We are a limb-fitting clinic with its own small workshop. Our wearers have lost the left hand below the elbow, and most of them work. They need a below-elbow arm prosthesis with a five-digit hand, worked by their own muscle signals. It must close round uneven things such as tools and bag handles, pinch small ones, and never drop what it holds when the power fails. The wearer must be able to set the hand palm up or palm down. Each arm is fitted to one wearer's cast, and the rest should stay the same from arm to arm. We want to change a broken finger ourselves.

The arm is worn all day in sun and sweat. We read the muscles with two standard electrodes, one on each side of the limb.

We have plaster and lamination benches, printers, lathes and mills. Suppliers nearby do casting, moulding, rubber, sheet metal, powder printing, plating, leather and electronics.

| Item | Target or limit |
|---|---|
| Volume | 60 a year |
| Mass, complete | 1,000 g at most |
| Wrist to middle fingertip | 200 mm at most |
| Breadth across the knuckles | 85 mm at most |
| Forearm, to go in a sleeve | 95 mm across at most |
| Reference limb | ends 115 mm behind the wrist |
| Electrodes | 27 x 18 x 10 mm, about 160 mm behind the wrist |
| Load carried in the hand | 5 kg |
| Force at each fingertip | 5 N |
| Fully open to shut | 2 s at most |
| Supply | 7.4 V nominal |
| One charge | 8 h with 300 grips |
| Air temperature | up to 45 °C |
| Cost of parts and making | €1,500 at most |

**Design reasoning**

**What the loads ask**

Two loads size the arm. The first is 5 kg, or 49 N, in the palm about 70 mm ahead of the wrist. The second is 5 N at each fingertip. If a bag handle hangs on four curled fingers, each carries about 12 N. The grip must hold with the power off, so every digit needs a drive that can't be pushed back.

**Where the motors go**

One motor pulling tendons would be cheap, but it needs return springs, a brake and a way to share force between fingers. I give each digit its own motor, so the fingers close separately round an uneven object.

A motor inside the finger loses on width. A usable gear motor is 12 mm wide, and a slim finger is 12.4 mm outside. The four finger motors therefore lie in the palm, and the thumb's lies in the thumb. With knuckles 19 mm apart and slightly splayed, the 13 mm wide drives still have about 4 mm between them at the rear, enough for a 3 mm rib.

Motor and screw can't stand in line. The shut nut's tail lies 46 mm behind the knuckle. A 32 mm motor behind that makes 78 mm before any coupling, and only 73 mm lie between the little finger's knuckle and the wrist bulkhead. So the motor lies above the screw, and a pair of 22-tooth gears joins them at 11 mm centres.

**A screw that holds the grip**

An M4 x 0.7 screw has a lead angle of 3.6 degrees, so thread friction above 0.06 holds it without current; greased bronze on steel has about 0.1. A ball screw would save power but would need a brake.

The motor stalls at 84 N mm and 1.6 A. At a quarter of that torque, with gears at 95% and screw at 30%, the nut pulls 2π x 0.3 x 0.95 x 21 / 0.7 = 54 N. At the 1 A limit it pulls about 130 N. The lever at the open finger is 7.1 mm, which gives 0.38 N m continuously and 0.9 N m briefly.

A link couples the middle joint to the knuckle, at about 1.18 to 1 near open. The fingertip's 5 N then asks 5 x (63.4 + 1.18 x 18.4) = 0.43 N m. That is above the continuous figure, but only near open and only until the screw holds. How long the motor bears it has to be worked out; a larger one would widen the palm.

The thumb's pad is 80 mm from its joint, so it needs 0.40 N m and has about 0.55.

A handle hooked at the middle joints loads each screw with 12 N x 45 / 5.6 mm, about 100 N. The thrust bearing carries 590 N static. The drive link, 1.5 mm stainless with 1.2 mm of metal each side of its hole, sees under 30 MPa from this.

**Fingers that can be changed alone**

Each finger is a module on a milled 6061 frame, held by two M2.5 screws from under the palm. The frame carries motor, screw, nut and knuckle, so their alignment doesn't depend on printed plastic. A plain two-eyed link both shuts and opens the finger. Joint pins are 3 mm stainless in acetal bushes.

The links are laser-cut and reamed. The nuts are phosphor bronze, to run on a stainless screw.

**What the wearer sets by hand**

A driven wrist would need its motor where the battery has to go, and it adds mass and cost. Here the wrist turns against friction. A 200 N wave spring clamps a ring between two faces at mean radii of about 21 and 15 mm. With friction of 0.15 to 0.25 it slips at 1.1 to 1.8 N m. A coaxial plug in the middle lets it turn all round without twisting a cable.

Friction alone would let a load hung off the wrist's axis turn the hand. At the lower slip torque, 5 kg does so from 1.1 N m / 49 N = 22 mm, and a hot pot would tip. So a sprung catch in the collar drops its 4 mm pin into one of 18 holes in the ring, 20 degrees apart. The wearer's thumb pushes its tab toward the fingers and keeps it there while the hand turns. The hand has to be turned until the pin clicks in: left between two holes, it can still slip by up to 20 degrees.

A pot on a long handle may hang 200 mm off the axis, which asks 49 x 0.2 = 9.8 N m. At 17.2 mm radius that puts 570 N on the catch's pin and bends it at about 150 MPa, where the stainless yields at about 240. The 2 mm pin that keys the collar to the plug sees 540 N, or 173 MPa in shear, so it is a hardened one.

The thumb also swings by hand, through 68 degrees between hardened pins, against three disc springs. Its flexing is driven.

**The 115 mm ahead of the limb**

The cells can't go in the palm, which is full, and a pack strapped outside would catch in a sleeve. Two 1.1 Ah cells in series give 7.4 V. They stand on edge in a module sunk into the forearm, between the socket's nose and the wrist.

The load path runs from wrist ring to shell to socket. The socket bears on a rib about 53 mm ahead of its four screws. The 49 N load puts about 240 N on the rib and 190 N on the screws together.

**Making sixty, each to a cast**

A laminated shell would be stiffer. It needs a form, and then the battery ledges and the plug's seat must be bonded in. A printed shell has them from the start and takes far less bench time. That decides it against the cost limit.

Shell, socket, palm and finger segments are PETG, and the white covers are ASA because they face the sun. Each piece is printed so that its main load runs along the layers where the shape allows. The shell stands on its wrist face, so bending crosses its layers, and whether its 2.8 mm wall is enough at the module's opening has to be worked out. Mould tools for the palm wouldn't pay at this number.

Knuckle boot and gaiters have to flex, so they are pressed in chloroprene, and their shapes must let a core out.

**Wires**

No cable runs outside, apart from the few millimetres where the thumb's sleeved lead passes from the palm into its gaiter. The electrodes' leads pass through gaps in the socket's rib and plug in under the battery module's eave, outside the cell tub. The harness goes to the coaxial plug, and six wires go on to the hand board. The thumb's lead slides through a flared slot in the palm out of a loop. Each motor bridge is held to 1 A, so five at their limit, with the electronics' 0.15 A, go slightly over the wrist contacts' 5 A rating. That stays open: each limit must come down to 0.95 A, which makes 4.9 A in all.

**Building and mending it**

1. Build the finger drives, add the fingers and pull on the gaiters.
2. Screw the palm to the wrist plug, then fit the finger modules from above and the thumb.
3. Fit the board, plug in the motors and close the back cover.
4. Slide the catch and its spring into the collar, then put collar, ring, spring and retainer on the plug.
5. Screw the coaxial plug and the socket into the shell, push the hand on and screw its ring.
6. Plug in the raised battery module, screw it down and snap on the covers, which magnets hold on the screw heads.

To change a finger, take off the back cover and the board, then undo two screws. For one of the middle finger's, the edge of the palm's rubber pad has to be lifted first. To take off the hand, remove the covers and the ring's four screws.

**Check against the brief**

- Volume: not shown. Only the rubber boot and gaiters need moulds, but the hours for 300 digit drives a year must be added up. Only the socket has to follow the cast, if the limb fits the shell.
- Mass: estimated at 900 g with the wrist's catch, to be weighed.
- Wrist to fingertip: met, 179 mm. The catch lies within the collar's length.
- Breadth: met, 77 mm over the gaiters.
- Forearm: met, about 85 mm over the covers.
- Limb and electrodes: met. The socket's inside ends 111 mm behind the wrist, 4 mm clear of the limb, and the windows are centred at 163 mm.
- 5 kg: the thrust bearings, the drive links and the wrist's catch hold by calculation. The rest, above all the printed pieces, is to be load-tested.
- 5 N at each fingertip: met within the short-time torque. The fingers exceed their continuous 0.38 N m near open.
- Pinch: the thumb's tip can face the middle finger's; its hold on small things is to be tried.
- Open to shut: shown only for running free at 7.4 V. The nut moves 8.5 mm/s, so the fingers' 12.8 mm takes 1.5 s and the thumb's 14.3 mm takes 1.7 s. At 6.6 V the thumb takes 1.9 s, before its gaiter's drag. If that brings it over 2 s, it needs a faster gear.
- Supply: met, 7.4 V.
- One charge: not shown, and to be tested. A steady 0.15 A for the electronics alone would empty 1.1 Ah in about 7 h, so the controller must sleep between grips until an electrode's signal wakes it. That isn't in the model yet, and its current with 300 grips has to be summed.
- 45 °C: to be tested, above all the dark shell in the sun. PETG softens near 80 °C: if a heat sum for full sun comes close, the shell must be pale ASA.
- Cost: not costed; parts and hours are still to be priced. The printed shell, one drive for all digits, and the hand-set wrist and thumb serve it.

Weak spots that stay open:

- The little fingertip meets the palm at about 86 of its 90 degrees.
- The socket screws may bed into the shell's countersinks under a knock well above the rated load. The pressure under their heads needs a sum.
- Metal is down to about 0.5 mm beside some small threads, whose strength needs one too.
- One electrode seat is printed on support and needs sanding.
- The wrist has no seal, and its spring, the dowels and the thrust bearings can rust in sweat. A seal and stainless or plated parts must be chosen.

design.py (build123d, millimetres) builds the pieces and their assembly, and ends with product, the parts list, where each made piece names the folder of its shop programs. Its other words: bodies: what moves as one, the first standing still; joins: how the copies of a body hold; joints: a tree, each at 0 in the pose drawn; stops: copies that meet at the end of a range; loops: pins that close a linkage; couples: gears, screws, belts and cables; cables: drawn only; order: each copy with the way it comes from, and how far; show: about six seconds of the product at work; stands: false if it is held, hung or bolted down; mounted: what a wall, door or bench holds; bends: pressed aside as the other moves; yearly: how many are made in a year; spec: the ratings, loads, sizes and flows of such a product; drives: what moves each axis; tools: tool points with their payload. Part 1 of 4:

FILE: design.py
"""Left below-elbow myoelectric prosthesis: socket, forearm, battery module, friction wrist and a five-motor hand.

x runs along the forearm toward the fingers from the wrist face, z out of the back of the hand; the thumb lies toward -y.
"""

import functools
import math

from build123d import *


AXIS_HEIGHT = 58.1
WRIST_TURN = 7

# Fits and standard parts
PRESS = 0.02  # a reamed hole is so much under its pin
RUN = 0.03  # a reamed eye is so much over its bought pin
JOINT_PIN, LINK_PIN, THUMB_PIN = 3, 2, 4
KNOCK_OUT = 1.2  # the hole behind a pin that stops on a shoulder
LEAD_IN = 0.3
PITCH = {1.6: 0.35, 2: 0.4, 2.5: 0.45, 3: 0.5, 4: 0.7, 5: 0.8}
CLEARANCE = {1.6: 1.8, 2: 2.4, 2.5: 2.9, 3: 3.4}
SUNK_HEAD = 2.24  # ISO 10642: head over thread diameter
INSERT_LENGTH, INSERT_SUNK = 4, 0.15  # heat-set, in a hole of the thread's diameter + 1

# Forearm shell. Rows: x, width, height
SHELL_ROWS = [(-212, 78, 75), (-200, 78, 75), (-188, 78, 75), (-172, 78, 74), (-154, 76, 72), (-134, 73, 71), (-114, 71, 70), (-94, 68, 68),
              (-74, 65, 65), (-54, 61, 61), (-36, 56, 56), (-20, 51, 51), (-7, 48, 48), (-1, 47, 47)]
SHELL_WALL, SHELL_FEATHER = 2.8, {-212: 1.7, -200: 1.7, -188: 2.2}  # it thins toward the brim
SHELL_BRIM = [(-192, 41), (-195, 36), (-200, 31), (-205, 21), (-208, 7), (-207, -12), (-205, -41)]  # x, z
SHELL_NECK = -20  # the wall thickens here to take the wrist ring
SOCKET_SCREW_X, RING_SCREW_X, SHELL_SCREW_ANGLE = -188, -7, 30  # screws under the covers, above and below each side
SHELL_SCREW = 2.5
STRUT_FACE, STRUT_T, STRUT_W, DRAIN_D = -22, 4.5, 14, 2  # across the neck, for the coaxial plug

# White covers
COVER_GAP, COVER_WALL = 0.8, 2
COVER_SWELL = {-200: 0.4, -172: 0.4, -154: 3.4, -134: 0.8, -114: 0.4, -94: 2.4, -74: 0.4}  # x, added width: over the electrode and beside the module
COVER_BRIM = [(-163, 42), (-172, 37), (-181, 33), (-192, 25), (-198, 15), (-202, 2), (-204, -15), (-201, -42)]  # x, z
COVER_EDGE = [(-172, 13), (-106, 13), (-95, 18), (-50, 17), (-33, 16), (-19, 9), (-1.5, 8.5)]  # x, distance from the middle on top
COVER_LAND = [(-215, 42), (-189, 29, 30), (-178, 20, 30)]  # the same behind, with radii: it leaves a land on the brim's inner edge
COVER_UNDER = 9  # the same underneath
MAGNET_D, MAGNET_T = 6, 1.5
COVER_PEGS, PEG_D, PEG_PLAY = [(-162, 36.4), (-54, 28.4)], 5, 0.5  # x, y of the tip; the first lies over the electrode's gain screw

# Inner socket. Rows: x and z of the top, x and z of the bottom, width, fullness
SOCKET_ROWS = [(-108, 6, -108, -6, 11, 2), (-112, 14, -112, -14, 26, 2), (-121, 22, -121, -22, 40, 2), (-135, 27, -135, -27, 49, 2), (-151, 30, -151, -30, 53, 2),
               (-167, 32, -167, -32, 57, 2), (-182, 33, -183, -34, 64, 2), (-194, 34, -198, -34, 70, 2), (-201, 35, -213, -30, 71.6, 2.05),
               (-205, 38, -226, -16, 70.6, 2.2), (-207, 44, -240, 1, 68, 2.7), (-208, 52, -261, 16, 66, 3.6), (-208, 60, -268, 44, 60, 3.8)]
SOCKET_WALL, BRIM_R = 3.5, 1.2
SOCKET_FIN, FIN_T = [(-158, 15), (-148, 40), (-140, 40), (-109, 8)], 3  # x, radius
SOCKET_RIB_X, LEAD_GAP, SOCKET_BOSS_D = -136.5, 5, 12
SOCKET_END = [(-111, 8, -111, -8, 15, 2), (-115, 15, -115, -15, 28, 2)]  # stand for the first two rows inside
SOCKET_BRIM = [(-200, 38), (-212, 38), (-226, 40), (-238, 41), (-247, 35), (-251, 25), (-248, 12), (-247, 0), (-252, -14)]  # x, z: ears, and the dip behind the elbow
ELECTRODE = (27, 18, 10)
ELECTRODE_AT, ELECTRODE_TILT = (-163, 24), 6  # x, y of its skin face
LEG_D, LEG_LENGTH, LEG_HEIGHT = 2.6, 5, 6

# Battery module
MODULE_X, MODULE_W, MODULE_WALL = (-90, -30), 30, 1.8
MODULE_FLOOR, MODULE_RIM = -18.5, 21.4
LID_HIGH, LID_LOW, LID_SLOPE, LID_WALL, LID_SHOULDER = 31.5, 28.5, (-68, -58), 1.6, 6
HOOD_X, HOOD_W, HOOD_TOP, HOOD_SEAT = -97, 22, 35.5, 29
CATCH_W, CATCH_TOP, TAB_X, TAB_SEAT = 18, 31, -22.5, 25.5
TAB_T = 2
MODULE_SCREWS = [(-93.2, HOOD_SEAT), (-25.8, TAB_SEAT)]  # x, seat
LID_SCREWS = [(-56, 8.5), (-47.5, 8.5), (-36.5, 8.5)]
SWITCH_AT, JACK_AT, LAMP_AT, TEST_BUTTON_AT = (-81.5, 3.5), (-73, 5.5), (-51.5, -4.5), (-43.5, -2.5)
LID_GROOVE, LID_NOTCH_X = ((-69, -2.5), (-56, -3)), -75
CELL = (52, 34, 6)  # 603450
CELL_AT, CELL_GAP, CELL_ROOM, PARTITION_T = (-60, -1.2), 1, 14, 0.8  # the room takes cells that are 0.3 over size and have swollen by a tenth
EAVE_Y = CELL_AT[1] - CELL_ROOM / 2 - 1.2  # the tub's side under the eave
POWER_BOARD = (52, 26.2, 1.6)
HARNESS_D, PH_SOCKET, SH_SOCKET = 3.2, (17.9, 4.5, 6), (5, 2.9, 4.3)
PACK_SOCKET = (19.9, 4.5, 6)  # JST PH, nine ways: its plug is too wide for the harness's socket of eight
PACK_SOCKET_AT, HARNESS_SOCKET_AT, ELECTRODE_SOCKETS = (-71.5, 10.6), (-74, -11.9), [(-39, -11.1), (-47, -11.1)]  # under the board

# Wrist
RING_D, RING_LENGTH, RING_FLANGE_D, RING_FLANGE_T, RING_BORE = 42, 12, 47, 1, 28
RING_BREAK = 0.25  # both edges of the flange, which a hand meets
COLLAR_D, COLLAR_LENGTH, COLLAR_RIM, COLLAR_RELIEF = 44.5, 10, 39, 0.4
PLUG_D, PLUG_T, SPIGOT_D, SPIGOT_PLAY, PLUG_BORE = 49, 7, 25, 0.12, 16
BUSH_FLANGE_D, BUSH_FLANGE_T, SHIM_T, WAVE_T, WAVE_HIGH = 36, 1.5, 0.5, 0.6, 1.2
KEY_R = 18  # the pin that keys the collar to the plug
LOCK_R, LOCK_ANGLE, LOCK_D, LOCK_X, LOCK_LENGTH = 17.2, 112, 4, 0.5, 9  # the catch's pin, drawn back so that the wrist can turn
LOCK_TRAVEL, LOCK_STEPS, LOCK_DEPTH = 3, 18, 3  # the holes in the ring lie inside the collar's rim
LOCK_TAB, LOCK_TAB_X, LOCK_TAB_Z = (8, 5.4, 3), 4.2, 8.3  # width, height, thickness; its place on the pin
LOCK_SPRING = (3.2, 2.4, 5.5)  # outside, inside, length with the catch drawn back
COAX_STEPS = [(-12, 10), (-8.5, 8), (-5, 6), (-1.5, 4)]  # x of its end and diameter of each contact ring
COAX_FLANGE, COAX_BOSS, COAX_SCREW_R, COAX_LENGTH = (21, 12, 1.5), (9, 4.4), 7.7, 20
RETAINER_D, RETAINER_BORE, RETAINER_T, RETAINER_R, RETAINER_SCREW = 35, 13, 3, 10.2, 2.5
RETAINER_TAP, CUFF_TAP, THUMB_TAP = (6, 7), (4, 4.8), (3.9, 4.6)  # threaded and drilled depths
PALM_SCREW_R, PALM_SCREW_SUNK, PALM_SCREW_ANGLES = 18.5, 1, (45, 135, -45)  # from +y toward +z
PLUG_FACE = COLLAR_LENGTH + PLUG_T
SPIGOT_END = -(RING_LENGTH + BUSH_FLANGE_T + SHIM_T + WAVE_HIGH)

# Palm and back cover. Rows: x, half width, top, its half width, shoulder, flank's foot, bottom, its half width, corner radius
CUFF_D, CUFF_X = 55, 9.5
HAND_ROWS = [(17, 27.3, 27.3, 11.3, 11.3, -11.3, -27.3, 11.3, 26), (28, 32, 27, 21, 14, -8, -23, 15, 8), (42, 37.5, 28, 26, 17, -3, -14, 25, 5),
             (54, 38, 28, 27, 18, -2.5, -8.7, 31.5, 5), (82, 38, 27.5, 28, 18, -2.5, -8.7, 31.5, 5), (96, 38, 25.5, 27, 17, -2.5, -8.7, 31.5, 5)]
HAND_WALL, SEAM_GAP = 2, 0.2  # the cover seats on its bosses, not on the seam
HAND_SEAM = [(0, 3), (17, 3), (49, 4.5), (54, 1), (56, -1.5), (100, -1.5)]  # x, z
FLANK_GROOVES = (18.4, 21)  # x, above the thumb
COVER_FRONT = [(80, 45), (80, 38), (83, 34), (96, 24)]  # x, half width
PALM_END, PALM_BOTTOM, PALM_FLOOR = 80, -8.7, -4.5
FRONT_WALL, FRONT_WALL_T, FRONT_WALL_TOP, FRONT_BEVEL = -11.3, 1.5, 14.5, 6  # its face from each knuckle; it stands inside the boot
CUFF_SCREW_X, CUFF_COVER_ANGLE, CUFF_PALM_ANGLE = 13.5, 15, -11
BULKHEAD_T, RIB_T, WELL_Y = 5, 3, 1
BULKHEAD_SILL, SILL_LEDGE = -2.2, (2, 16)  # the flat foot of its cable hole, and a ledge as high before it, roof the thumb's stop tail
MODE_BUTTON_AT, BUTTON_RECESS, BUTTON_SLIT = (60, 0), (9, 8, 0.7), (0.9, 1.3)
HAND_BOARD, HAND_BOARD_AT = (40, 40, 1), (48, 0, 20.3)
BOARD_SCREWS = [(31.5, -16.5), (31.5, 16.5), (65.5, 0)]
MOTOR_SOCKETS = [(56, -17, -90), (65, -10.2, 0), (65, 10.2, 0), (56, 17, 90), (39.5, -17, -90)]  # x, y, the way each faces
HAND_SOCKET_AT = (35, 0, 180)
COVER_SCREWS, COVER_BOSS_Z = [(73, -18.1), (73, 18.1)], 19.5
PALM_PAD, PALM_PAD_X, PAD_T = (17, 45), 70, 1

# Fingers, index to little: x and y of the knuckle, splay, length of the first segment
FIRST_LONG, FIRST_SHORT, KNUCKLE_Z = 45, 35.5, 11
FINGERS = {"index": (98.5, -28.5, -2.5, FIRST_LONG), "middle": (101.5, -9.5, -1, FIRST_LONG), "ring": (97, 9.5, 1, FIRST_LONG), "little": (96, 28.5, 2.5, FIRST_SHORT)}
KNUCKLE_RANGE = 90
CHEEK_W, CHEEK_R, SEGMENT_W, FORK_W, LUG_W = 13.4, 4.8, 12.4, 8.2, 7.6
SEGMENT_TOP, SEGMENT_BOTTOM, SEGMENT_WALL, SEGMENT_ROOF = 7.2, -5.5, 2, 14.5
BOSS_HEEL, BOSS_TOE, BOSS_END = (7, -8.7), 17.5, 21  # the bosses in its channel run from the drive pin to its lower edge and on to its roof
BUSH_D, BUSH_BORE, BUSH_LENGTH, BUSH_PRESS = 5, 3.1, 2.7, 0.05  # pressing in closes the bore by as much
BUSH_RIM_D, BUSH_RIM_T = 6.2, 0.5
JOINT_PIN_LENGTH, JOINT_TAP, JOINT_HEAD = CHEEK_W + 0.1, 4.8, (4, 0.6)  # a sleeve with a flat-headed M2 screw in each end
DRIVE_PIN_AT = (6.4, -6.4)  # from the knuckle
ANCHOR_AT = (5.7, 5.2)  # the coupling link's fixed end, from the knuckle
EYE_AT, TIP_PIN_AT = (3, -6.6), (9.2, -5)  # from the middle joint
LINK_T, LINK_R, LINK_W, LINK_SLOT = 1.5, 2.2, 3, 1.8
DRIVE_LINK, SHORT_PIN = 18, 6
TONGUE_R, TONGUE_TOP, TIP_FACE = 4.4, 5.2, 5.8
EYE_SAW = [(0.3, -11.3), (-3, -10.7)]  # centres of the slitting saw
TENON = [(TIP_FACE - 0.3, 2.4), (12.4, -1.2), (12.4, -6.6), (TIP_FACE - 0.3, -8.5)]
# Rows of the fingertip: x, top, bottom, width, corner radius
TIP_ROWS = [(TIP_FACE, 5.6, -9.6, 12.6, 2), (13.5, 2.8, -13.7, 12.2, 2), (21, -2.7, -16.4, 10.9, 2), (28, -10, -17.4, 8.6, 1.8), (32.2, -15.5, -16.9, 4.6, 0.6)]
GRIP_PAD, GRIP_PAD_AT = (11, 5.5), (18.4, -15.2, 19)  # x, z, slope
TIP_PAD, TIP_PAD_AT = (7.6, 5.4, 3.4), (28.2, -16.5, -12)  # length, width behind and at the point

# Gaiters. Each fold is three rows, as for the socket
GAITER_WALL, GAITER_GRIP = 1, 0.45
SLEEVE_FOLDS = [[(-4, 11.4, -8, -9, 17, 3.4), (-2, 11.7, -4, -9.6, 17.2, 3.4), (0, 12.6, 0, -10.6, 18.4, 3.2)],
                [(0, 12.6, 0, -10.6, 18.4, 3.2), (6.5, 10.6, 7, -11.4, 17.4, 4.2), (12.5, 12.2, 13, -9.6, 18.6, 3)],
                [(12.5, 12.2, 13, -9.6, 18.6, 3), (19.5, 9, 19.5, -7.7, 16, 3.7), (27, 9, 27, -7.5, 15.8, 3.7)]]
SLEEVE_CUFF = 2
SLEEVE_GUSSETS = [(4.2, FORK_W), (10.5, 3)]  # x, width: the underside is open so far for the knuckle's lug and the drive link
BOOT_HEM = [(78.5, -1), (84, 0), (91, 4), (98, 16)]  # x, z of the knuckle boot's lower edge
BOOT_ARCH = (-7.5, CHEEK_W / 2 + 0.5, 8.5, 5)  # from each knuckle: x of its start, half width, top, corner radius
FRONT_HALF = HAND_ROWS[-1][1] - HAND_WALL - GAITER_WALL - 0.2  # the palm's front wall, inside the boot

# Drive of a finger or of the thumb, from the finger's knuckle
SCREW_Z, GEAR_MODULE, GEAR_TEETH, BACKLASH = -8.5, 0.5, 22, 0.05
MOTOR_Z = SCREW_Z + GEAR_MODULE * GEAR_TEETH
MOTOR_W, MOTOR_H, MOTOR_GEARS, MOTOR_CAN, MOTOR_BACK = 12, 10, 9, 15, 32  # N20 with encoder
SHAFT_D, SHAFT_FLAT, SHAFT_LENGTH, MOTOR_BOSS, MOTOR_HOLES, MOTOR_SCREW = 3, 2.5, 10, 4, 9, 1.6
MOTOR_FACE, MOTOR_WALL = -50, 1.4
BEARING_D, BEARING_W, BEARING_WASHER, BEARING_SEAT = 8, 3.5, 1, 8.1  # F3-8M; its housing washer floats, as the screw's bush guides
FRAME_REAR, FRAME_HEAD, FRAME_TOE, FRAME_FRONT, FRAME_TOP, FRAME_BOTTOM = -53, -47, -19, -13, -2.7, -16.5
FRAME_HEAD_W, FRAME_BAR_W, KNUCKLE_R, EYE_R = 13, 10, 4.2, 2.5
SAW_R, ANCHOR_SAW = 8, [(11, 4.4), (10.2, -1)]  # the link's slot is left by a slitting saw
FRAME_SCREWS, FRAME_SCREW = (-40, -25), 2.5
FRAME_WINDOW = (-32.5, 8, 5)  # x, length, height
GEAR_FACE, HUB_D, HUB_LENGTH, SET_SCREW = 3, 7, 3.5, 2
GEAR_X = FRAME_REAR - 0.5
WEB_X, WEB_T, END_PLAY = GEAR_X + BEARING_W, 1.3, 0.05  # the frame's web takes the screw's thrust both ways
SCREW_BUSH_D, SCREW_BUSH_RIM, METAL_PRESS = 4.5, 6.5, 0.03
COLLAR_X = WEB_X + WEB_T + BUSH_RIM_T + END_PLAY
HUB_END = GEAR_X - GEAR_FACE - HUB_LENGTH
LEAD_D, LEAD_TIP, LEAD_COLLAR_D, LEAD_COLLAR, LEAD_RELIEF = 4, -28.5, 5.5, 1, 1.5
STUD_D, STUD_LENGTH, STUD_RELIEF, STUD_NUT = 2.5, 3.3, (1.9, 0.9), (5, 2, 2.75)  # the screw's rear end; its lock nut across flats, the hexagon's height and the whole
GUIDE_END, REAMER_SHORT = -10, 0.5
GUIDE_D, NUT_PLAY, NUT_NOSE, NUT_TAIL, NUT_FORK, NUT_THREAD, NUT_DRILLED = 7, 0.05, 2.5, 21.5, 3, 18.8, 19.9
MILL_R = 1.6  # inside corners

# Thumb. The bracket's plane is x and "out" from the swing axis; the thumb's own is u along it and v toward its back
SWING_AT, SWING_ANGLE, SWING_RANGE = (-11.5, -14.5), 40, (25, 93)  # y, z; degrees below the palm's plane
FLEX_AT, THUMB_ANGLE, THUMB_RANGE = (25, 20), 40, (-42, 18)
THUMB_LEVER, THUMB_LINK, THUMB_PIVOT = 13, 10, (-12, 7.5)  # the pivot's place on the drive
AXLE_D, AXLE_LENGTH, AXLE_SCREW, AXLE_THREAD, AXLE_HEAD = 6, 16, 5, 6, (10, 3)
DISCS, DISC_HIGH, DISC_DRAWN, SWING_WASHER_T = 3, 0.8, 0.85, 1.5  # disc springs stacked alternately, and the height of each at work
SWING_HUB_D, SWING_HUB_LENGTH, BRACKET_T, EAR_R = 12.5, AXLE_LENGTH - 2 * SWING_WASHER_T - DISCS * DISC_HIGH, 6, 4
THUMB_BUSH_D, THUMB_BUSH_RIM, THUMB_BUSH_LENGTH = 5.5, 6.8, 3.95
NUT_STOP_AT, NUT_FLAT = (-28.5, SCREW_Z - 3.8), 2.75  # a cross pin in the thumb's frame, and the flat that it runs along, from the nut's axis
NUT_STOP_SPOT, NUT_STOP_SEAT = 4, 8.4  # a spot face at each end of that pin's hole, and the width between them
THUMB_NUT_TAP = (19.7, 20.8)  # threaded and drilled depths: the thumb's nut runs up to the screw's collar
TAIL_R, TAIL_LENGTH, SWING_STOP_R, LEVER_SAW = 9.5, 4, 8, (38.5, 12)
ENCODER_ROOM_AT, ENCODER_ROOM_R = (36.5, 17), 5  # a hollow in the bracket's edge clears the encoder's magnet when the thumb is shut
THUMB_CABLE_WAY, THUMB_CABLE_SLOT = (31.5, -21.4), (8.4, 3.4)  # x, y in the floor; the slot passes the plug
THUMB_FORK, THUMB_FORK_FLOOR, THUMB_BELLY_R, THUMB_SCREWS = 6.3, -25, 6, (-32, -42)
THUMB_BODY_ROWS = [(15, 3.2, 19, -24.2, 17.6, 5.2), (39.5, 3.2, 39.5, -24.2, 17.6, 5.2), (45.5, 2.9, 45.5, -23.9, 17.2, 3.4), (50, 1.4, 50, -21.6, 16, 3),
                   (60, -2, 57, -22.2, 15, 3), (70.6, -7.6, 64, -23.6, 14, 3.4)]
THUMB_TIP_AT, THUMB_TIP_ANGLE = (67.3, -15.6), 22.5
THUMB_TIP_ROWS = [(0, 9, -9, 14, 2), (8, 7.5, -8.9, 13.3, 2), (15, 4.7, -7.9, 11.7, 2), (21, 2, -4.8, 9, 1.8), (23.9, 0.6, -1.8, 5.4, 0.7)]
THUMB_TENON, THUMB_PIN_AT = (9, 7.6, 9), -5
THUMB_PAD_AT, THUMB_TIP_PAD_AT = (12.2, -7.9, -13), (21.2, -3.1, -47)
THUMB_FOLDS = [[(-14.5, 0.5, 16, -30, 22, 3), (2, 6.6, 20, -27.6, 24.4, 3.6), (15, 6.8, 24, -26.4, 22.6, 3.6)],
               [(15, 6.8, 24, -26.4, 22.6, 3.6), (22, 7.4, 29.5, -27.2, 23.4, 3.4), (29, 5.4, 35, -25.8, 21.2, 4)],
               [(29, 5.4, 35, -25.8, 21.2, 4), (35, 5.6, 39.5, -26.2, 22, 3.8), (41, 4.5, 44, -25.2, 20.4, 4.2)],
               [(41, 4.5, 44, -25.2, 20.4, 4.2), (45.5, 4.3, 47.5, -24.9, 20.6, 3.2), (51, 2.5, 50.5, -22.8, 18.6, 3)],
               [(51, 2.5, 50.5, -22.8, 18.6, 3), (61, -0.8, 57, -23.8, 18.4, 3), (70.9, -6.9, 63.7, -24.3, 15.4, 3.4)]]

SIDE = Plane.XZ  # x along, z up; extruded both ways it gives a width
LOW, HIGH = (Align.CENTER, Align.CENTER, Align.MIN), (Align.CENTER, Align.CENTER, Align.MAX)


def polar(radius, angle):
    return radius * math.cos(math.radians(angle)), radius * math.sin(math.radians(angle))


def across(x):
    """The plane across the arm at x: y to the right, z up, facing the fingers."""
    return Plane.YZ.offset(x)


def radial(x, radius, angle):
    """A plane that faces outward from the arm's axis; the angle runs from +y toward +z."""
    return Plane((x, *polar(radius, angle)), x_dir=(1, 0, 0), z_dir=(0, *polar(1, angle)))


def oval(x_top, z_top, x_bottom, z_bottom, width, fullness):
    """The two sides of a section from its top to its bottom point; fullness 2 is an ellipse, 6 nearly square."""
    middle, half = Vector(x_top + x_bottom, 0, z_top + z_bottom) / 2, Vector(x_top - x_bottom, 0, z_top - z_bottom) / 2
    points = []
    for k in range(24):
        down, side = polar(1, 15 * k)
        reach = (abs(down) ** fullness + abs(side) ** fullness) ** (-1 / fullness)
        points.append(middle - half * down * reach + Vector(0, width / 2, 0) * side * reach)
    along = Vector(0, points[1].Y - points[0].Y, 0)
    return [Edge.make_spline(side, [along * way, along * -way], parameters=list(range(13)), scale=False) for side, way in ((points[:13], 1), (points[12:] + points[:1], -1))]


def inset(row, wall):
    x_top, z_top, x_bottom, z_bottom, width, fullness = row
    share = wall / math.hypot(x_top - x_bottom, z_top - z_bottom)
    dx, dz = (x_top - x_bottom) * share, (z_top - z_bottom) * share
    return x_top - dx, z_top - dz, x_bottom + dx, z_bottom + dz, width - 2 * wall, fullness


def skin(rows, wall=0, ruled=False):
    """A solid through rows, smaller all round by wall."""
    sections = [oval(*inset(row, wall)) for row in rows]
    sides = [face for k in (0, 1) for face in Shell.make_loft([Wire([section[k]]) for section in sections], ruled).faces()]
    return Solid(Shell([*sides, Face(Wire(sections[0])), Face(Wire(sections[-1]))]))


def folded(folds, wall=0):
    first, *others = [skin(rows, wall) for rows in folds]
    return first.fuse(*others).solid()


FOREARM_ROWS = [(x, high / 2, x, -high / 2, wide, 2) for x, wide, high in SHELL_ROWS]


def forearm_skin(wall=0):
    return skin(FOREARM_ROWS, wall)


def cover_skin(gap):
    return skin([(*row[:4], row[4] + COVER_SWELL.get(row[0], 0), row[5]) for row in FOREARM_ROWS], -gap)


def forearm_room(play=0):
    return skin([inset(row, SHELL_FEATHER.get(row[0], SHELL_WALL)) for row in FOREARM_ROWS if row[0] <= SHELL_NECK], play)


def pointed(rows):
    """A fingertip through rounded rectangles."""
    return Solid.make_loft([(across(x) * rounded([(-wide / 2, bottom, r), (wide / 2, bottom, r), (wide / 2, top, r), (-wide / 2, top, r)])).outer_wire()
                            for x, top, bottom, wide, r in rows])


def trimmed(curve, *corners):
    """A face bounded by a smooth trim line and straight sides."""
    line = [curve[-1], *corners, curve[0]]
    return Face(Wire([Edge.make_spline([Vector(p) for p in curve]), *(Edge.make_line(a, b) for a, b in zip(line, line[1:]))]))


def rounded(corners):
    """A face through corners (x, y) or (x, y, radius)."""
    face = Face(Wire.make_polygon([c[:2] for c in corners]))
    for x, y, r in (c for c in corners if len(c) > 2):
        face = face.fillet_2d(r, [face.vertices().sort_by_distance((x, y, 0))[0]])
    return face if face.normal_at().Z > 0 else -face


def belt(*circles):
    """The outline drawn tight round circles (x, y, radius) that are listed anticlockwise."""
    spans = []
    for (x0, y0, r0), (x1, y1, r1) in zip(circles, circles[1:] + circles[:1]):
        way = math.atan2(y1 - y0, x1 - x0) - math.acos((r0 - r1) / math.hypot(x1 - x0, y1 - y0))
        spans.append((way, *(Vector(x + r * math.cos(way), y + r * math.sin(way)) for x, y, r in ((x0, y0, r0), (x1, y1, r1)))))
    edges = []
    for (x, y, r), (before, _, start), (after, end, onward) in zip(circles, spans[-1:] + spans[:-1], spans):
        middle = before + (after - before) % math.tau / 2
        edges += [Edge.make_three_point_arc(start, (x + r * math.cos(middle), y + r * math.sin(middle)), end), Edge.make_line(end, onward)]
    return Face(Wire(edges))


def spun(corners):
    """A turned solid about x through corners (x, diameter)."""
    return Solid.revolve(Face(Wire.make_polygon([(x, d / 2) for x, d in corners])), 360, Axis.X)


def sunk_hole(size, depth):
    """Room for a countersunk screw whose head lies flush with z = 0."""
    head, hole = SUNK_HEAD * size / 2, CLEARANCE[size] / 2
    return Solid.revolve(Face(Wire.make_polygon([(0, 0, 3), (head, 0, 3), (head, 0, 0), (hole, 0, hole - head), (hole, 0, -depth), (0, 0, -depth)])), 360, Axis.Z)


def countersink(size, sunk, depth):
    """The same with the head lying deeper, in a wider cone; z = 0 is the head's top."""
    mouth, hole = SUNK_HEAD * size / 2 + sunk, CLEARANCE[size] / 2
    return Solid.revolve(Face(Wire.make_polygon([(0, 0, sunk), (mouth, 0, sunk), (hole, 0, sunk + hole - mouth), (hole, 0, -depth), (0, 0, -depth)])), 360, Axis.Z)


def tapped_hole(size, thread, drilled):
    """A blind thread at its major diameter, with the tap drill's hole and point under it, from z = 0 down."""
    core = (size - PITCH[size]) / 2
    return Solid.revolve(Face(Wire.make_polygon([(0, 0, 1), (size / 2, 0, 1), (size / 2, 0, -thread), (core, 0, -thread), (core, 0, -drilled), (0, 0, -drilled - 0.6 * core)])), 360, Axis.Z)


def insert_hole(size, room=1):
    """The seat of a heat-set insert, with room for the screw's tip under it, from z = 0 down."""
    return Solid.make_cylinder((size + 1) / 2, INSERT_LENGTH + room, Plane.XY.offset(-INSERT_LENGTH - room))


def pin_holes(*holes):
    """Cross holes (x, z, diameter) along y."""
    return [Solid.make_cylinder(d / 2, 40, Plane((x, -20, z), z_dir=(0, 1, 0))) for x, z, d in holes]


def pin_seat(x, z, wide, length=SHORT_PIN):
    """A press fit from +y with a lead-in, in which a link's pin stops on a shoulder when it is centred."""
    d, shoulder = LINK_PIN - PRESS, -length / 2
    hole = spun([(-wide, 0), (-wide, KNOCK_OUT), (shoulder - 0.3 * (d - KNOCK_OUT), KNOCK_OUT), (shoulder, d), (wide / 2 - LEAD_IN, d), (wide / 2, d + 2 * LEAD_IN), (wide / 2, 0)])
    return Pos(x, 0, z) * Rot(0, 0, 90) * hole


def lead_in(x, z, wide, d):
    """The chamfer at a cross hole's mouth toward +y."""
    return Solid.make_cone(d / 2, d / 2 + LEAD_IN, LEAD_IN, Plane((x, wide / 2 - LEAD_IN, z), z_dir=(0, 1, 0)))


# Where things lie
ARM = Pos(0, 0, AXIS_HEIGHT)
FOREARM = ARM * Rot(WRIST_TURN, 0, 0)
LOCK_AT, LOCK = polar(LOCK_R, LOCK_ANGLE), Rot(LOCK_ANGLE - 90, 0, 0) * Pos(LOCK_X, 0, LOCK_R)
KNUCKLES = [Pos(x, y, KNUCKLE_Z) * Rot(0, 0, splay) for x, y, splay, _ in FINGERS.values()]
SWING = Pos(0, *SWING_AT) * Rot(90 + SWING_ANGLE, 0, 0)
THUMB = SWING * Pos(FLEX_AT[0], 0, FLEX_AT[1]) * Rot(0, -THUMB_ANGLE, 0)
THUMB_DRIVE = Rot(0, 0, 180) * Pos(-THUMB_PIVOT[0], 0, -THUMB_PIVOT[1])
THUMB_TIP = Pos(THUMB_TIP_AT[0], 0, THUMB_TIP_AT[1]) * Rot(0, THUMB_TIP_ANGLE, 0)
SHELL_ANGLES = (SHELL_SCREW_ANGLE, -SHELL_SCREW_ANGLE, 180 - SHELL_SCREW_ANGLE, 180 + SHELL_SCREW_ANGLE)


def shell_seats(x, sunk=0):
    """Planes on the shell's outside at its four screws, the far side's first."""
    wide, high = next(row[1:] for row in SHELL_ROWS if row[0] == x)
    radius = wide * high / 2 / math.hypot(*(size * share for size, share in zip((high, wide), polar(1, SHELL_SCREW_ANGLE))))
    return [radial(x, radius - sunk, angle) for angle in SHELL_ANGLES]


def cuff_seats(angle, radius=CUFF_D / 2 - 0.2):
    return [radial(CUFF_SCREW_X, radius, a) for a in (angle, 180 - angle)]


def on_face(plane, x, z, slope):
    """A place on a fingertip's underside, facing outward."""
    return plane * Pos(x, 0, z) * Rot(0, 180 + slope, 0)


ELECTRODES = [Rot(turn, 0, 0) * Pos(*ELECTRODE_AT, 0) * Rot(0, 0, -ELECTRODE_TILT) * Rot(-90, 0, 0) for turn in (0, 180)]
COAX_SEATS = [Plane((STRUT_FACE, 0, side * COAX_SCREW_R), z_dir=(1, 0, 0)) for side in (-1, 1)]
SOCKET_BOSS = SHELL_FEATHER[SOCKET_SCREW_X] + 0.3  # the socket's inserts lie so far under the shell's outside


# ---------------------------------------------------------------- forearm
def make_inner_socket():
    """Takes the limb; its ears hook behind the elbow."""
    length, width, _ = ELECTRODE
    with BuildPart() as socket:
        add(skin(SOCKET_ROWS))
        bosses = [Solid.make_cylinder(SOCKET_BOSS_D / 2, 9, seat) for seat in shell_seats(SOCKET_SCREW_X, 9.5)]
        add(forearm_room(0.05) & Compound(bosses))
        fin = extrude(SIDE * rounded(SOCKET_FIN), amount=FIN_T / 2, both=True, mode=Mode.PRIVATE)  # four seat its nose in the shell
        with BuildSketch(across(SOCKET_RIB_X)):  # a rib through the fins bears on the shell all round; the electrodes' leads pass at its sides
            Circle(SOCKET_FIN[1][1])
            Rectangle(2 * SOCKET_FIN[1][1], LEAD_GAP, mode=Mode.SUBTRACT)
        rib = extrude(amount=FIN_T, mode=Mode.PRIVATE)
        add(forearm_room(0.1) & (rib + [Rot(angle, 0, 0) * fin for angle in range(45, 360, 90)]))
        with BuildSketch(*(Plane(place).offset(LEG_HEIGHT + 2) for place in ELECTRODES)):  # frames round the electrodes
            RectangleRounded(length + 2 * LEG_LENGTH + 4, width + 5, 6)
        extrude(amount=-8)
        add(skin(SOCKET_END + SOCKET_ROWS[2:], SOCKET_WALL), mode=Mode.SUBTRACT)
        with Locations(*shell_seats(SOCKET_SCREW_X, SOCKET_BOSS)):
            add(insert_hole(SHELL_SCREW, 0.3), mode=Mode.SUBTRACT)  # blind, so that no metal touches the skin
            Cylinder((SHELL_SCREW + 1) / 2, 2, align=LOW, mode=Mode.SUBTRACT)
        with BuildSketch(*(Plane(place).offset(-3) for place in ELECTRODES)):
            RectangleRounded(length + 0.6, width + 0.6, 3.3)
        extrude(amount=16, mode=Mode.SUBTRACT)
        with BuildSketch(*(Plane(place).offset(LEG_HEIGHT - LEG_D / 2) for place in ELECTRODES)):  # slots that pinch the soft legs
            Rectangle(length + 2 * LEG_LENGTH + 0.6, LEG_D - 0.2)
        extrude(amount=6, mode=Mode.SUBTRACT)
        extrude(SIDE * trimmed(SOCKET_BRIM, (-290, -14), (-290, 80), (SOCKET_BRIM[0][0], 80)), amount=60, both=True, mode=Mode.SUBTRACT)
        fillet([edge for face in socket.faces().filter_by(GeomType.EXTRUSION) for edge in face.edges() if edge.length > 2 * SOCKET_WALL], BRIM_R)
    return socket.part


def make_forearm_shell():
    """The frame between socket and wrist."""
    rear, front = MODULE_X
    with BuildPart() as shell:
        add(forearm_skin())
        add(forearm_room(), mode=Mode.SUBTRACT)
        with BuildSketch(across(SHELL_NECK - 1)):
            Circle(RING_D / 2 + 0.1)
        extrude(amount=30, mode=Mode.SUBTRACT)
        for (x, seat), wide, long in zip(MODULE_SCREWS, (HOOD_W + 3, CATCH_W + 3), (11, 9)):  # ledges under the module's tabs
            with BuildSketch(Plane.XY.offset(seat - 6.5)):
                with Locations((x - 1.5 * (x < rear) + 1.5 * (x > front), 0)):
                    Rectangle(long, wide)
            ledge = extrude(amount=12, mode=Mode.PRIVATE)
            add(ledge & forearm_skin(1))
        with BuildSketch(across(SHELL_NECK)):
            Circle(RING_D / 2 + 0.1)
        extrude(amount=10, mode=Mode.SUBTRACT)
        with BuildSketch(across(STRUT_FACE)):
            Rectangle(STRUT_W, 70)
        add(extrude(amount=-STRUT_T, mode=Mode.PRIVATE) & forearm_skin(1))
        with BuildSketch(across(STRUT_FACE)):  # the plug's seat, with a slot that its lead is laid in
            Circle(COAX_BOSS[0] / 2 + 0.2)
            Rectangle(STRUT_W, HARNESS_D + 0.4, align=(Align.MAX, Align.CENTER))
        extrude(amount=-STRUT_T, mode=Mode.SUBTRACT)
        with Locations(*COAX_SEATS):
            add(insert_hole(2), mode=Mode.SUBTRACT)
        with Locations((SHELL_NECK - DRAIN_D / 2 + 0.2, 0, 0)):  # lets sweat out ahead of the wrist
            Cylinder(DRAIN_D / 2 - 0.1, 40, align=HIGH, mode=Mode.SUBTRACT)
        with BuildSketch():  # the module's opening
            with Locations(((rear + front) / 2, 0)):
                RectangleRounded(front - rear + 0.6, MODULE_W + 0.6, 2.3)
        extrude(amount=45, mode=Mode.SUBTRACT)
        for (x, seat), end, wide in zip(MODULE_SCREWS, (HOOD_X, TAB_X), (HOOD_W, CATCH_W)):
            with BuildSketch(Plane.XY.offset(seat)):
                with Locations((end + (10 if x < rear else -10), 0)):
                    RectangleRounded(20.6, wide + 0.6, 5.3)
            extrude(amount=12, mode=Mode.SUBTRACT)
            with Locations((x, 0, seat)):
                add(insert_hole(SHELL_SCREW), mode=Mode.SUBTRACT)
        with Locations(*shell_seats(SOCKET_SCREW_X), *shell_seats(RING_SCREW_X)):
            add(sunk_hole(SHELL_SCREW, 4), mode=Mode.SUBTRACT)
        with Locations(*shell_seats(RING_SCREW_X)):
            Cylinder(MAGNET_D / 2 + 0.2, 2, align=LOW, mode=Mode.SUBTRACT)
        with BuildSketch(SIDE):  # for the covers' pegs; the electrodes' gain is set through the rear pair
            with Locations(*((x, 0) for x, _ in COVER_PEGS)):
                Circle((PEG_D + PEG_PLAY) / 2)
        extrude(amount=45, both=True, mode=Mode.SUBTRACT)
        extrude(SIDE * trimmed(SHELL_BRIM, (-230, SHELL_BRIM[-1][1]), (-230, SHELL_BRIM[0][1])), amount=60, both=True, mode=Mode.SUBTRACT)
    return shell.part


@functools.cache
def make_outer_cover():
    """The white cover on the little finger's side; two pegs place it, and magnets hold it on the shell's screw heads."""
    start, (corner, *middle, (end, last)) = COVER_LAND[0][0], COVER_EDGE
    with BuildPart() as cover:
        add(cover_skin(COVER_GAP + COVER_WALL))
        pegs = [Solid.make_cylinder(PEG_D / 2, 10, Plane((x, y, 0), z_dir=(0, 1, 0))) for x, y in COVER_PEGS]
        add(cover_skin(COVER_GAP) - pegs, mode=Mode.SUBTRACT)
        upper = extrude(rounded([*COVER_LAND, corner, *((x, y, 14) for x, y in middle), (end, last, 3), (end, 60), (start, 60)]), amount=60, mode=Mode.PRIVATE)
        lower = extrude(rounded([(start, COVER_UNDER), (end, COVER_UNDER, 3), (end, 60), (start, 60)]), amount=-60, mode=Mode.PRIVATE)
        add(upper + lower, mode=Mode.INTERSECT)
        extrude(SIDE * trimmed(COVER_BRIM, (-230, COVER_BRIM[-1][1]), (-230, COVER_BRIM[0][1])), amount=60, both=True, mode=Mode.SUBTRACT)
        with Locations(*shell_seats(SOCKET_SCREW_X)[:2], *shell_seats(RING_SCREW_X)[:2]):
            Cylinder(MAGNET_D / 2 + 0.1, MAGNET_T, align=LOW, mode=Mode.SUBTRACT)
    return cover.part


def make_inner_cover():
    """The white cover on the thumb's side."""
    with BuildPart() as cover:
        add(make_outer_cover().mirror(Plane.XZ))
    return cover.part


def make_module_housing():
    """A shut tub for the cells, hung in the shell by a hooded tab behind and a barred tab in front. The arm's three plugs go in under its eave, outside the tub."""
    rear, front = MODULE_X
    half, middle, soffit = MODULE_W / 2, (rear + front) / 2, MODULE_RIM - MODULE_WALL
    near, far = (CELL_AT[1] + side * CELL_ROOM / 2 for side in (-1, 1))
    with BuildPart() as housing:
        section = [(EAVE_Y, MODULE_FLOOR, 2), (half, MODULE_FLOOR, 9), (half, MODULE_RIM), (-half, MODULE_RIM), (-half, soffit), (EAVE_Y, soffit)]
        extrude(across(rear) * rounded(section), amount=front - rear)
        for x, wide, top in ((rear, HOOD_W, HOOD_SEAT + TAB_T), (front - MODULE_WALL, CATCH_W, TAB_SEAT + TAB_T)):
            extrude(across(x) * rounded([(-half, MODULE_RIM), (half, MODULE_RIM), (wide / 2, top), (-wide / 2, top)]), amount=MODULE_WALL)
        with BuildSketch(Plane.XY.offset(MODULE_FLOOR)):
            with Locations((middle, 0)):
                RectangleRounded(front - rear, MODULE_W + 0.2, 2.5)
        extrude(amount=60, mode=Mode.INTERSECT)
        inner, floor = half - MODULE_WALL, MODULE_FLOOR + MODULE_WALL
        extrude(across(rear + MODULE_WALL) * rounded([(near, floor, 0.8), (inner, floor, 7), (inner, 40), (-half, 40), (-half, MODULE_RIM), (near, MODULE_RIM)]), amount=front - rear - 2 * MODULE_WALL, mode=Mode.SUBTRACT)
        edge = rear + MODULE_WALL
        extrude(Plane.XY.offset(HOOD_SEAT) * rounded([(edge, HOOD_W / 2), (HOOD_X, HOOD_W / 2, 5), (HOOD_X, -HOOD_W / 2, 5), (edge, -HOOD_W / 2)]), amount=HOOD_TOP - HOOD_SEAT)
        with BuildSketch(across(HOOD_X - 1)):  # the hood follows the arm's curve
            with Locations((0, HOOD_TOP)):
                Rectangle(MODULE_W, 9)
            with Locations((0, HOOD_TOP - 24)):
                Circle(24, mode=Mode.SUBTRACT)
        extrude(amount=12, mode=Mode.SUBTRACT)
        hollow = HOOD_W / 2 - 1.8
        extrude(Plane.XY.offset(HOOD_SEAT + TAB_T) * rounded([(edge + 1, hollow), (HOOD_X + 1.2, hollow, 3.5), (HOOD_X + 1.2, -hollow, 3.5), (edge + 1, -hollow)]), amount=8, mode=Mode.SUBTRACT)
        extrude(Plane.XY.offset(TAB_SEAT) * rounded([(front - 1, CATCH_W / 2), (TAB_X, CATCH_W / 2, 5), (TAB_X, -CATCH_W / 2, 5), (front - 1, -CATCH_W / 2)]), amount=TAB_T)
        extrude(across(front - MODULE_WALL) * rounded([(-CATCH_W / 2, TAB_SEAT), (CATCH_W / 2, TAB_SEAT), (CATCH_W / 2, CATCH_TOP, 1.5), (-CATCH_W / 2, CATCH_TOP, 1.5)]), amount=3)
        with BuildSketch(SIDE):  # the groove and the bevel along the bar
            with Locations((front - 0.7, CATCH_TOP)):
                Rectangle(0.6, 2)
            with Locations((front - MODULE_WALL + 3, CATCH_TOP)):
                Rectangle(1, 1, rotation=45)
        extrude(amount=CATCH_W, both=True, mode=Mode.SUBTRACT)
        with Locations(*((x, 0, seat + TAB_T) for x, seat in MODULE_SCREWS)):
            add(sunk_hole(SHELL_SCREW, TAB_T), mode=Mode.SUBTRACT)
        for x, y in LID_SCREWS:  # bosses for the lid
            extrude(across(x - 3) * rounded([(far, MODULE_RIM), (far, 14), (inner + 0.5, 6), (inner + 0.5, MODULE_RIM)]), amount=6)
            with Locations((x, y, MODULE_RIM)):
                add(insert_hole(2), mode=Mode.SUBTRACT)
        with Locations((rear + 9, far, floor - 0.5)):  # a partition stands the cells upright, and keeps the pack's plug and wires off them
            Box(front - rear - 10, PARTITION_T, soffit - floor, align=Align.MIN)
        with BuildSketch(Plane.XY.offset(soffit)):  # windows in the eave
            for (x, _), (long, *_) in ((HARNESS_SOCKET_AT, PH_SOCKET), *((at, SH_SOCKET) for at in ELECTRODE_SOCKETS)):
                with Locations((x, EAVE_Y)):
                    Rectangle(long + 1, half, align=(Align.CENTER, Align.MAX))
        extrude(amount=MODULE_WALL, mode=Mode.SUBTRACT)
        with BuildSketch(across(front)):  # a weep hole, which faces down on the hanging arm
            with Locations((far - DRAIN_D, floor + DRAIN_D / 2 + 0.2)):
                Circle(DRAIN_D / 2)
        extrude(amount=-MODULE_WALL, mode=Mode.SUBTRACT)
    return housing.part


def lid_body(wall):
    rear, front = MODULE_X[0] + MODULE_WALL + 0.2 + wall, MODULE_X[1] - MODULE_WALL - 0.2 - wall
    half, r = MODULE_W / 2 - wall, LID_SHOULDER - wall
    stations = ((rear, LID_HIGH), (LID_SLOPE[0], LID_HIGH), (LID_SLOPE[1], LID_LOW), (front, LID_LOW))
    return Solid.make_loft([(across(x) * rounded([(-half, MODULE_RIM), (half, MODULE_RIM), (half, top - wall, r), (-half, top - wall, r)])).outer_wire() for x, top in stations], True)


def make_module_lid():
    """The module's face, with the main switch, charge socket, lamp and battery test button."""
    board_top = MODULE_RIM + POWER_BOARD[2]
    (x0, y0), (x1, y1) = LID_GROOVE
    with BuildPart() as lid:
        add(lid_body(0))
        add(lid_body(LID_WALL), mode=Mode.SUBTRACT)
        with BuildSketch(Plane.XY.offset(board_top)):  # posts that clamp the board
            with Locations(*LID_SCREWS):
                Circle(2.5)
        extrude(amount=LID_LOW - 1 - board_top)
        for x in (HARNESS_SOCKET_AT[0] + side * (PH_SOCKET[0] / 2 + 1.5) for side in (-1, 1)):  # ribs that back the board while it is plugged
            with Locations((x, LID_WALL - MODULE_W / 2 - 0.3, board_top)):
                Box(1.6, 2.5, 3, align=(Align.CENTER, Align.MIN, Align.MIN))
        with Locations(*((x, y, LID_LOW - 0.8) for x, y in LID_SCREWS)):
            Cylinder(2.1, 3, align=LOW, mode=Mode.SUBTRACT)
            Cylinder(CLEARANCE[2] / 2, 6, align=HIGH, mode=Mode.SUBTRACT)
        with BuildSketch(Plane.XY.offset(board_top + 1)):
            with Locations(SWITCH_AT):
                RectangleRounded(2.8, 8, 0.6)
            with Locations(JACK_AT):
                Circle(3.3)
            with Locations(LAMP_AT):
                Circle(1.7)
            with Locations(TEST_BUTTON_AT):
                Circle(2.1)
        extrude(amount=12, mode=Mode.SUBTRACT)
        groove = [(x0, LID_HIGH - 0.5), (LID_SLOPE[0], LID_HIGH - 0.5), (LID_SLOPE[1], LID_LOW - 0.5), (x1, LID_LOW - 0.5), (x1, LID_HIGH + 1), (x0, LID_HIGH + 1)]
        extrude(SIDE.offset(-(y0 + y1) / 2) * rounded(groove), amount=0.4, both=True, mode=Mode.SUBTRACT)
        with Locations((LID_NOTCH_X, LID_SHOULDER - MODULE_W / 2, LID_HIGH - LID_SHOULDER)):
            with Locations(Rot(55, 0, 0) * Pos(0, 0, LID_SHOULDER - 0.7)):
                Box(1.6, 8, 2, align=LOW, mode=Mode.SUBTRACT)
    return lid.part


# ---------------------------------------------------------------- palm
def hand_skin(wall=0):
    """The faceted body from which palm and back cover are cut."""
    sections, slip = [], wall * math.tan(math.pi / 8)
    for x, half, top, crown, shoulder, foot, bottom, sole, r in HAND_ROWS:
        right = [(sole - slip, bottom + wall), (half - wall, foot + slip), (half - wall, shoulder - slip), (crown - slip, top - wall)]
        corners = right + [(-y, z) for y, z in reversed(right)]
        sections.append((across(x) * rounded([(y, z, r - wall) for y, z in corners])).outer_wire())
    return Solid.make_loft(sections, True)


def cuff():
    return spun([(CUFF_X, PLUG_D + 0.2), (CUFF_X, CUFF_D - 1.6), (CUFF_X + 0.8, CUFF_D), (PLUG_FACE, CUFF_D), (PLUG_FACE, PLUG_D + 0.2)])


def beyond_seam(side, gap=0):
    """All that lies above (1) or below (-1) the seam between palm and back cover."""
    line = [(x, z + side * gap) for x, z in HAND_SEAM]
    return Solid.extrude(SIDE.offset(-60) * rounded([*line, (line[-1][0], 60 * side), (line[0][0], 60 * side)]), (0, -120, 0))


def thumb_well(grown=0, ceiling=PALM_BOTTOM):
    return Solid.make_box(50, 60, 40, Plane((PLUG_FACE, WELL_Y + grown - 60, ceiling - 40)))

def make_back_cover():
    front = [*COVER_FRONT, *((x, -y) for x, y in reversed(COVER_FRONT))]
    long, wide, deep = BUTTON_RECESS
    crown = HAND_ROWS[3][2]
    with BuildPart() as cover:
        add(hand_skin())
        add(hand_skin(HAND_WALL), mode=Mode.SUBTRACT)
        add(cuff())
        add(beyond_seam(1), mode=Mode.INTERSECT)
        extrude(rounded([(0, 45), *front, (0, -45)]), amount=40, both=True, mode=Mode.INTERSECT)
        with BuildSketch(Plane.XY.offset(COVER_BOSS_Z)):
            with Locations(*COVER_SCREWS):
                Circle(3)
        extrude(amount=crown - 1 - COVER_BOSS_Z)
        with Locations(*(Plane((x, y, COVER_BOSS_Z), z_dir=(0, 0, -1)) for x, y in COVER_SCREWS)):
            add(insert_hole(2), mode=Mode.SUBTRACT)
        with Locations(*cuff_seats(CUFF_COVER_ANGLE)):
            add(sunk_hole(2, 4), mode=Mode.SUBTRACT)
        with Locations((*MODE_BUTTON_AT, crown - deep)):
            Box(long, wide, 3, align=LOW, mode=Mode.SUBTRACT)
            Cylinder(2.1, 6, mode=Mode.SUBTRACT)
        with BuildSketch(Plane.XY.offset(crown)):  # slits each side of the button, and one behind it
            with Locations(*((MODE_BUTTON_AT[0] + 1, side * (wide - BUTTON_SLIT[0]) / 2) for side in (-1, 1))):
                Rectangle(long - 2, BUTTON_SLIT[0])
            with Locations((MODE_BUTTON_AT[0] - (long - BUTTON_SLIT[0]) / 2, 0)):
                Rectangle(BUTTON_SLIT[0], wide - 2)
        extrude(amount=-BUTTON_SLIT[1], mode=Mode.SUBTRACT)
    return cover.part


def front_plan(back=0, half=FRONT_HALF):
    """The palm's front from above, stepping with the knuckles, or a line so far inside it."""
    steps = [(x + FRONT_WALL - back, y + side * 7) for x, y, _, _ in FINGERS.values() for side in (-1, 1)]
    rear, side = PALM_END - 2, half - back
    return rounded([(rear, -side), (steps[0][0], -side), *steps[1:-1], (steps[-1][0], side), (rear, side)])


def make_palm():
    """Carries the four finger modules between three ribs, and the board on them. Its front wall shuts the hand round the modules' necks."""
    board_z = HAND_BOARD_AT[2]
    bulkhead = PLUG_FACE + BULKHEAD_T
    room = hand_skin(HAND_WALL) - thumb_well(2.5, PALM_FLOOR) - Solid.make_box(60, 100, 30, Plane((40, -50, PALM_FLOOR - 30)))
    with BuildPart() as palm:
        add(hand_skin())
        add(thumb_well(), mode=Mode.SUBTRACT)
        add(room, mode=Mode.SUBTRACT)
        add(cuff())
        add(beyond_seam(-1, SEAM_GAP), mode=Mode.INTERSECT)
        with BuildSketch(across(PLUG_FACE)):  # the bulkhead, which the wrist plug is screwed to
            Circle(PLUG_D / 2)
            Circle(PLUG_BORE / 2 + 1, mode=Mode.SUBTRACT)
            with Locations((0, BULKHEAD_SILL)):
                Rectangle(PLUG_BORE + 2, PLUG_BORE / 2, align=(Align.CENTER, Align.MAX))
            with Locations((WELL_Y, PALM_BOTTOM)):
                Rectangle(40, 40, align=(Align.MAX, Align.MAX), mode=Mode.SUBTRACT)
        extrude(amount=BULKHEAD_T + 1)
        with BuildSketch(Plane.XY.offset(PALM_FLOOR)):
            with Locations((bulkhead + 1, SWING_AT[0])):
                Rectangle(*SILL_LEDGE, align=(Align.MIN, Align.CENTER))
        extrude(amount=BULKHEAD_SILL - PALM_FLOOR)
        with BuildSketch(across(PLUG_FACE)):
            Circle(PLUG_D / 2 + 1.5)
            Circle(PLUG_D / 2 - 1, mode=Mode.SUBTRACT)
            Rectangle(70, 40, align=(Align.CENTER, Align.MAX), mode=Mode.INTERSECT)
            with Locations((WELL_Y, PALM_BOTTOM)):
                Rectangle(40, 40, align=(Align.MAX, Align.MAX), mode=Mode.SUBTRACT)
        extrude(amount=2)
        rib_front = [(HAND_BOARD_AT[0] + HAND_BOARD[0] / 2, board_z), (HAND_BOARD_AT[0] + HAND_BOARD[0] / 2 + 1, COVER_BOSS_Z), (PALM_END - 3, COVER_BOSS_Z), (PALM_END - 1, PALM_FLOOR - 1)]
        extrude(SIDE * rounded([(38, PALM_FLOOR - 1), (42, board_z), *rib_front]), amount=RIB_T / 2, both=True)
        for (x, y), lean in zip(COVER_SCREWS, (-2, 2)):
            rib = rounded([(bulkhead - 1, PALM_FLOOR - 1), (bulkhead - 1, 8), (bulkhead + 3, 8), (30, board_z), *rib_front])
            extrude(Pos(x, y) * Rot(0, 0, lean) * Pos(-x, 0) * (SIDE * rib), amount=RIB_T / 2, both=True)
            with Locations((x, y, PALM_FLOOR - 1)):
                Cylinder(2.6, COVER_BOSS_Z - PALM_FLOOR + 1, align=LOW)
        with Locations(*((x, y, board_z) for x, y in BOARD_SCREWS)):
            Cylinder(2.5, board_z - PALM_FLOOR + 1, align=HIGH)
            add(insert_hole(2), mode=Mode.SUBTRACT)
        with Locations((PALM_END, 0, 0)):
            Box(40, 100, 100, align=(Align.MIN, Align.CENTER, Align.CENTER), mode=Mode.SUBTRACT)
        sill = KNUCKLE_Z + FRAME_TOP - 0.2
        add(hand_skin() & Solid.make_box(2, 100, HAND_SEAM[-1][1] - PALM_BOTTOM, Plane((PALM_END - 2, -50, PALM_BOTTOM))))
        plans = ((sill, 0), (HAND_SEAM[-1][1], 0), (PALM_BOTTOM, FRONT_BEVEL))
        add(hand_skin() & Solid.make_loft([(Plane.XY.offset(z) * front_plan(back, FRONT_HALF + back)).outer_wire() for z, back in plans], True))
        extrude(Plane.XY.offset(sill) * (front_plan() - front_plan(FRONT_WALL_T)), amount=FRONT_WALL_TOP - sill, dir=(0, 0, 1))
        bed = rounded([(FRAME_REAR, FRAME_BOTTOM), (FRAME_TOE + 0.3, FRAME_BOTTOM), (FRAME_FRONT + 0.3, FRAME_TOP), (FRAME_REAR, FRAME_TOP)])
        for knuckle in KNUCKLES:  # each module's seat, and the slot for its nut and neck
            with BuildSketch(Plane(knuckle).offset(FRAME_BOTTOM)):
                with Locations((FRAME_REAR - 0.2, 0)):
                    Rectangle(FRAME_HEAD - FRAME_REAR + MILL_R + 0.4, FRAME_HEAD_W + 0.4, align=(Align.MIN, Align.CENTER))
            extrude(amount=8, mode=Mode.SUBTRACT)
            extrude(knuckle * (SIDE * bed), amount=FRAME_BAR_W / 2 + 0.2, both=True, mode=Mode.SUBTRACT)
            with BuildSketch(Plane(knuckle).offset(FRAME_TOP)):
                with Locations((FRAME_FRONT + 0.3, 0)):
                    Rectangle(6, FRAME_BAR_W + 0.4, align=(Align.MAX, Align.CENTER))
            extrude(amount=10, mode=Mode.SUBTRACT)
            extrude(knuckle * (across(FRAME_TOE) * belt((0, SCREW_Z, LUG_W / 2 + 0.25), (0, 10, LUG_W / 2 + 0.25))), amount=15, dir=Plane(knuckle).x_dir, mode=Mode.SUBTRACT)
        with Locations(*FRAME_SEATS):
            add(sunk_hole(FRAME_SCREW, 4), mode=Mode.SUBTRACT)
        with Locations(*COVER_SCREW_SEATS):
            Cylinder(2.2, 6, align=LOW, mode=Mode.SUBTRACT)
            Cylinder(CLEARANCE[2] / 2, 30, align=HIGH, mode=Mode.SUBTRACT)
        with Locations(*cuff_seats(CUFF_PALM_ANGLE)):
            add(sunk_hole(2, 4), mode=Mode.SUBTRACT)
        with Locations(*(Plane((PLUG_FACE, *polar(PALM_SCREW_R, a)), z_dir=(-1, 0, 0)) for a in PALM_SCREW_ANGLES)):
            add(insert_hole(3), mode=Mode.SUBTRACT)
        with BuildSketch(across(PLUG_FACE)):  # room for the thumb's hub and stop tail, also while its axle is screwed in
            with Locations(SWING_AT):
                Circle(SWING_HUB_D / 2 + 0.7)
        extrude(amount=AXLE_LENGTH + AXLE_HEAD[1] + AXLE_THREAD + 1, mode=Mode.SUBTRACT)
        with Locations(SWING * Pos(HUB_X, 0, 0)):
            Box(TAIL_LENGTH + AXLE_THREAD + 1, BRACKET_T + 0.6, TAIL_R + 0.3, align=(Align.MIN, Align.CENTER, Align.MAX), mode=Mode.SUBTRACT)
        with BuildSketch(across(PLUG_FACE)):
            with Locations(SWING_AT):
                Circle(TAIL_R + 1.2)
        extrude(amount=BULKHEAD_T + 1, mode=Mode.SUBTRACT)
        long, wide = THUMB_CABLE_SLOT
        with BuildSketch(*(Plane.XY.offset(z) for z in (PALM_BOTTOM, PALM_FLOOR))):
            with Locations(THUMB_CABLE_WAY):
                SlotOverall(long, wide)
        extrude(amount=2.2, both=True, mode=Mode.SUBTRACT)
        for z, way in ((PALM_BOTTOM, 1), (PALM_FLOOR, -1)):  # its mouths are flared, for the lead to slide over
            loft([Pos(*THUMB_CABLE_WAY, z + way * up) * belt(*((side * (long - wide) / 2, 0, wide / 2 + flare) for side in (-1, 1))) for up, flare in ((0, 0.7), (0.8, -0.1))], mode=Mode.SUBTRACT)
        outside = hand_skin() - hand_skin(0.7)
        add([outside & Solid.make_box(0.9, 10, 11, Plane((x - 0.45, -34, -6))) for x in FLANK_GROOVES], mode=Mode.SUBTRACT)
    return palm.part


FRAME_SEATS = [knuckle * Pos(x, 0, PALM_BOTTOM + 0.4 - KNUCKLE_Z) * Rot(180, 0, 0) for knuckle in KNUCKLES for x in FRAME_SCREWS]
COVER_SCREW_SEATS = [Pos(x, y, COVER_BOSS_Z + INSERT_LENGTH - 30) * Rot(180, 0, 0) for x, y in COVER_SCREWS]


def boot_body(wall=0):
    """The knuckle boot's outside, or the room in it; its front wall steps with the knuckles."""
    steps = [(min(x + SLEEVE_FOLDS[0][0][0] - 0.6, HAND_ROWS[-1][0] - 0.2) - wall, y + side * 8) for x, y, _, _ in FINGERS.values() for side in (-1, 1)]
    rear = BOOT_HEM[0][0]
    plan = rounded([(rear, -45), (steps[0][0], -45), *steps[1:-1], (steps[-1][0], 45), (rear, 45)])
    return (hand_skin(HAND_WALL + wall) & Solid.extrude(Plane.XY.offset(-20) * plan, (0, 0, 60))).solid()


def boot_openings():
    """What lies under the boot's hem, and an arch for each knuckle."""
    start, half, top, r = BOOT_ARCH
    arch = rounded([(-half, -30), (half, -30), (half, top, r), (-half, top, r)])
    hem = rounded([(70, BOOT_HEM[0][1]), *BOOT_HEM, (BOOT_HEM[-1][0], -30), (70, -30)])
    inside = hand_skin(HAND_WALL + GAITER_WALL)
    return [Solid.extrude(SIDE.offset(-60) * hem, (0, -120, 0)), *(Solid.extrude(knuckle * (across(start) * arch), (6, 0, 0)) & inside for knuckle in KNUCKLES)]


def make_knuckle_boot():
    """The web between the back cover and the four finger gaiters."""
    with BuildPart() as boot:
        add(boot_body())
        add(boot_body(GAITER_WALL), mode=Mode.SUBTRACT)
        rib = front_plan(0.25, 45) - front_plan(0.25 + GAITER_WALL, 45)  # comes down on the palm's front wall
        add(boot_body(GAITER_WALL / 2) & Solid.extrude(Plane.XY.offset(FRONT_WALL_TOP + 0.2) * rib.face(), (0, 0, 15)))
        for opening in boot_openings():
            add(opening, mode=Mode.SUBTRACT)
    return boot.part


# ---------------------------------------------------------------- fingers
def segment_section(grown=0):
    half = SEGMENT_W / 2 + grown
    return rounded([(-half, SEGMENT_BOTTOM - grown, 1), (half, SEGMENT_BOTTOM - grown, 1), (half, SEGMENT_TOP + grown, 4.6 + grown), (-half, SEGMENT_TOP + grown, 4.6 + grown)])


LUG_EDGE = math.degrees(math.atan2(*reversed(ANCHOR_AT)) - math.acos((KNUCKLE_R - EYE_R) / math.hypot(*ANCHOR_AT)))  # the way that the lug's lower edge faces
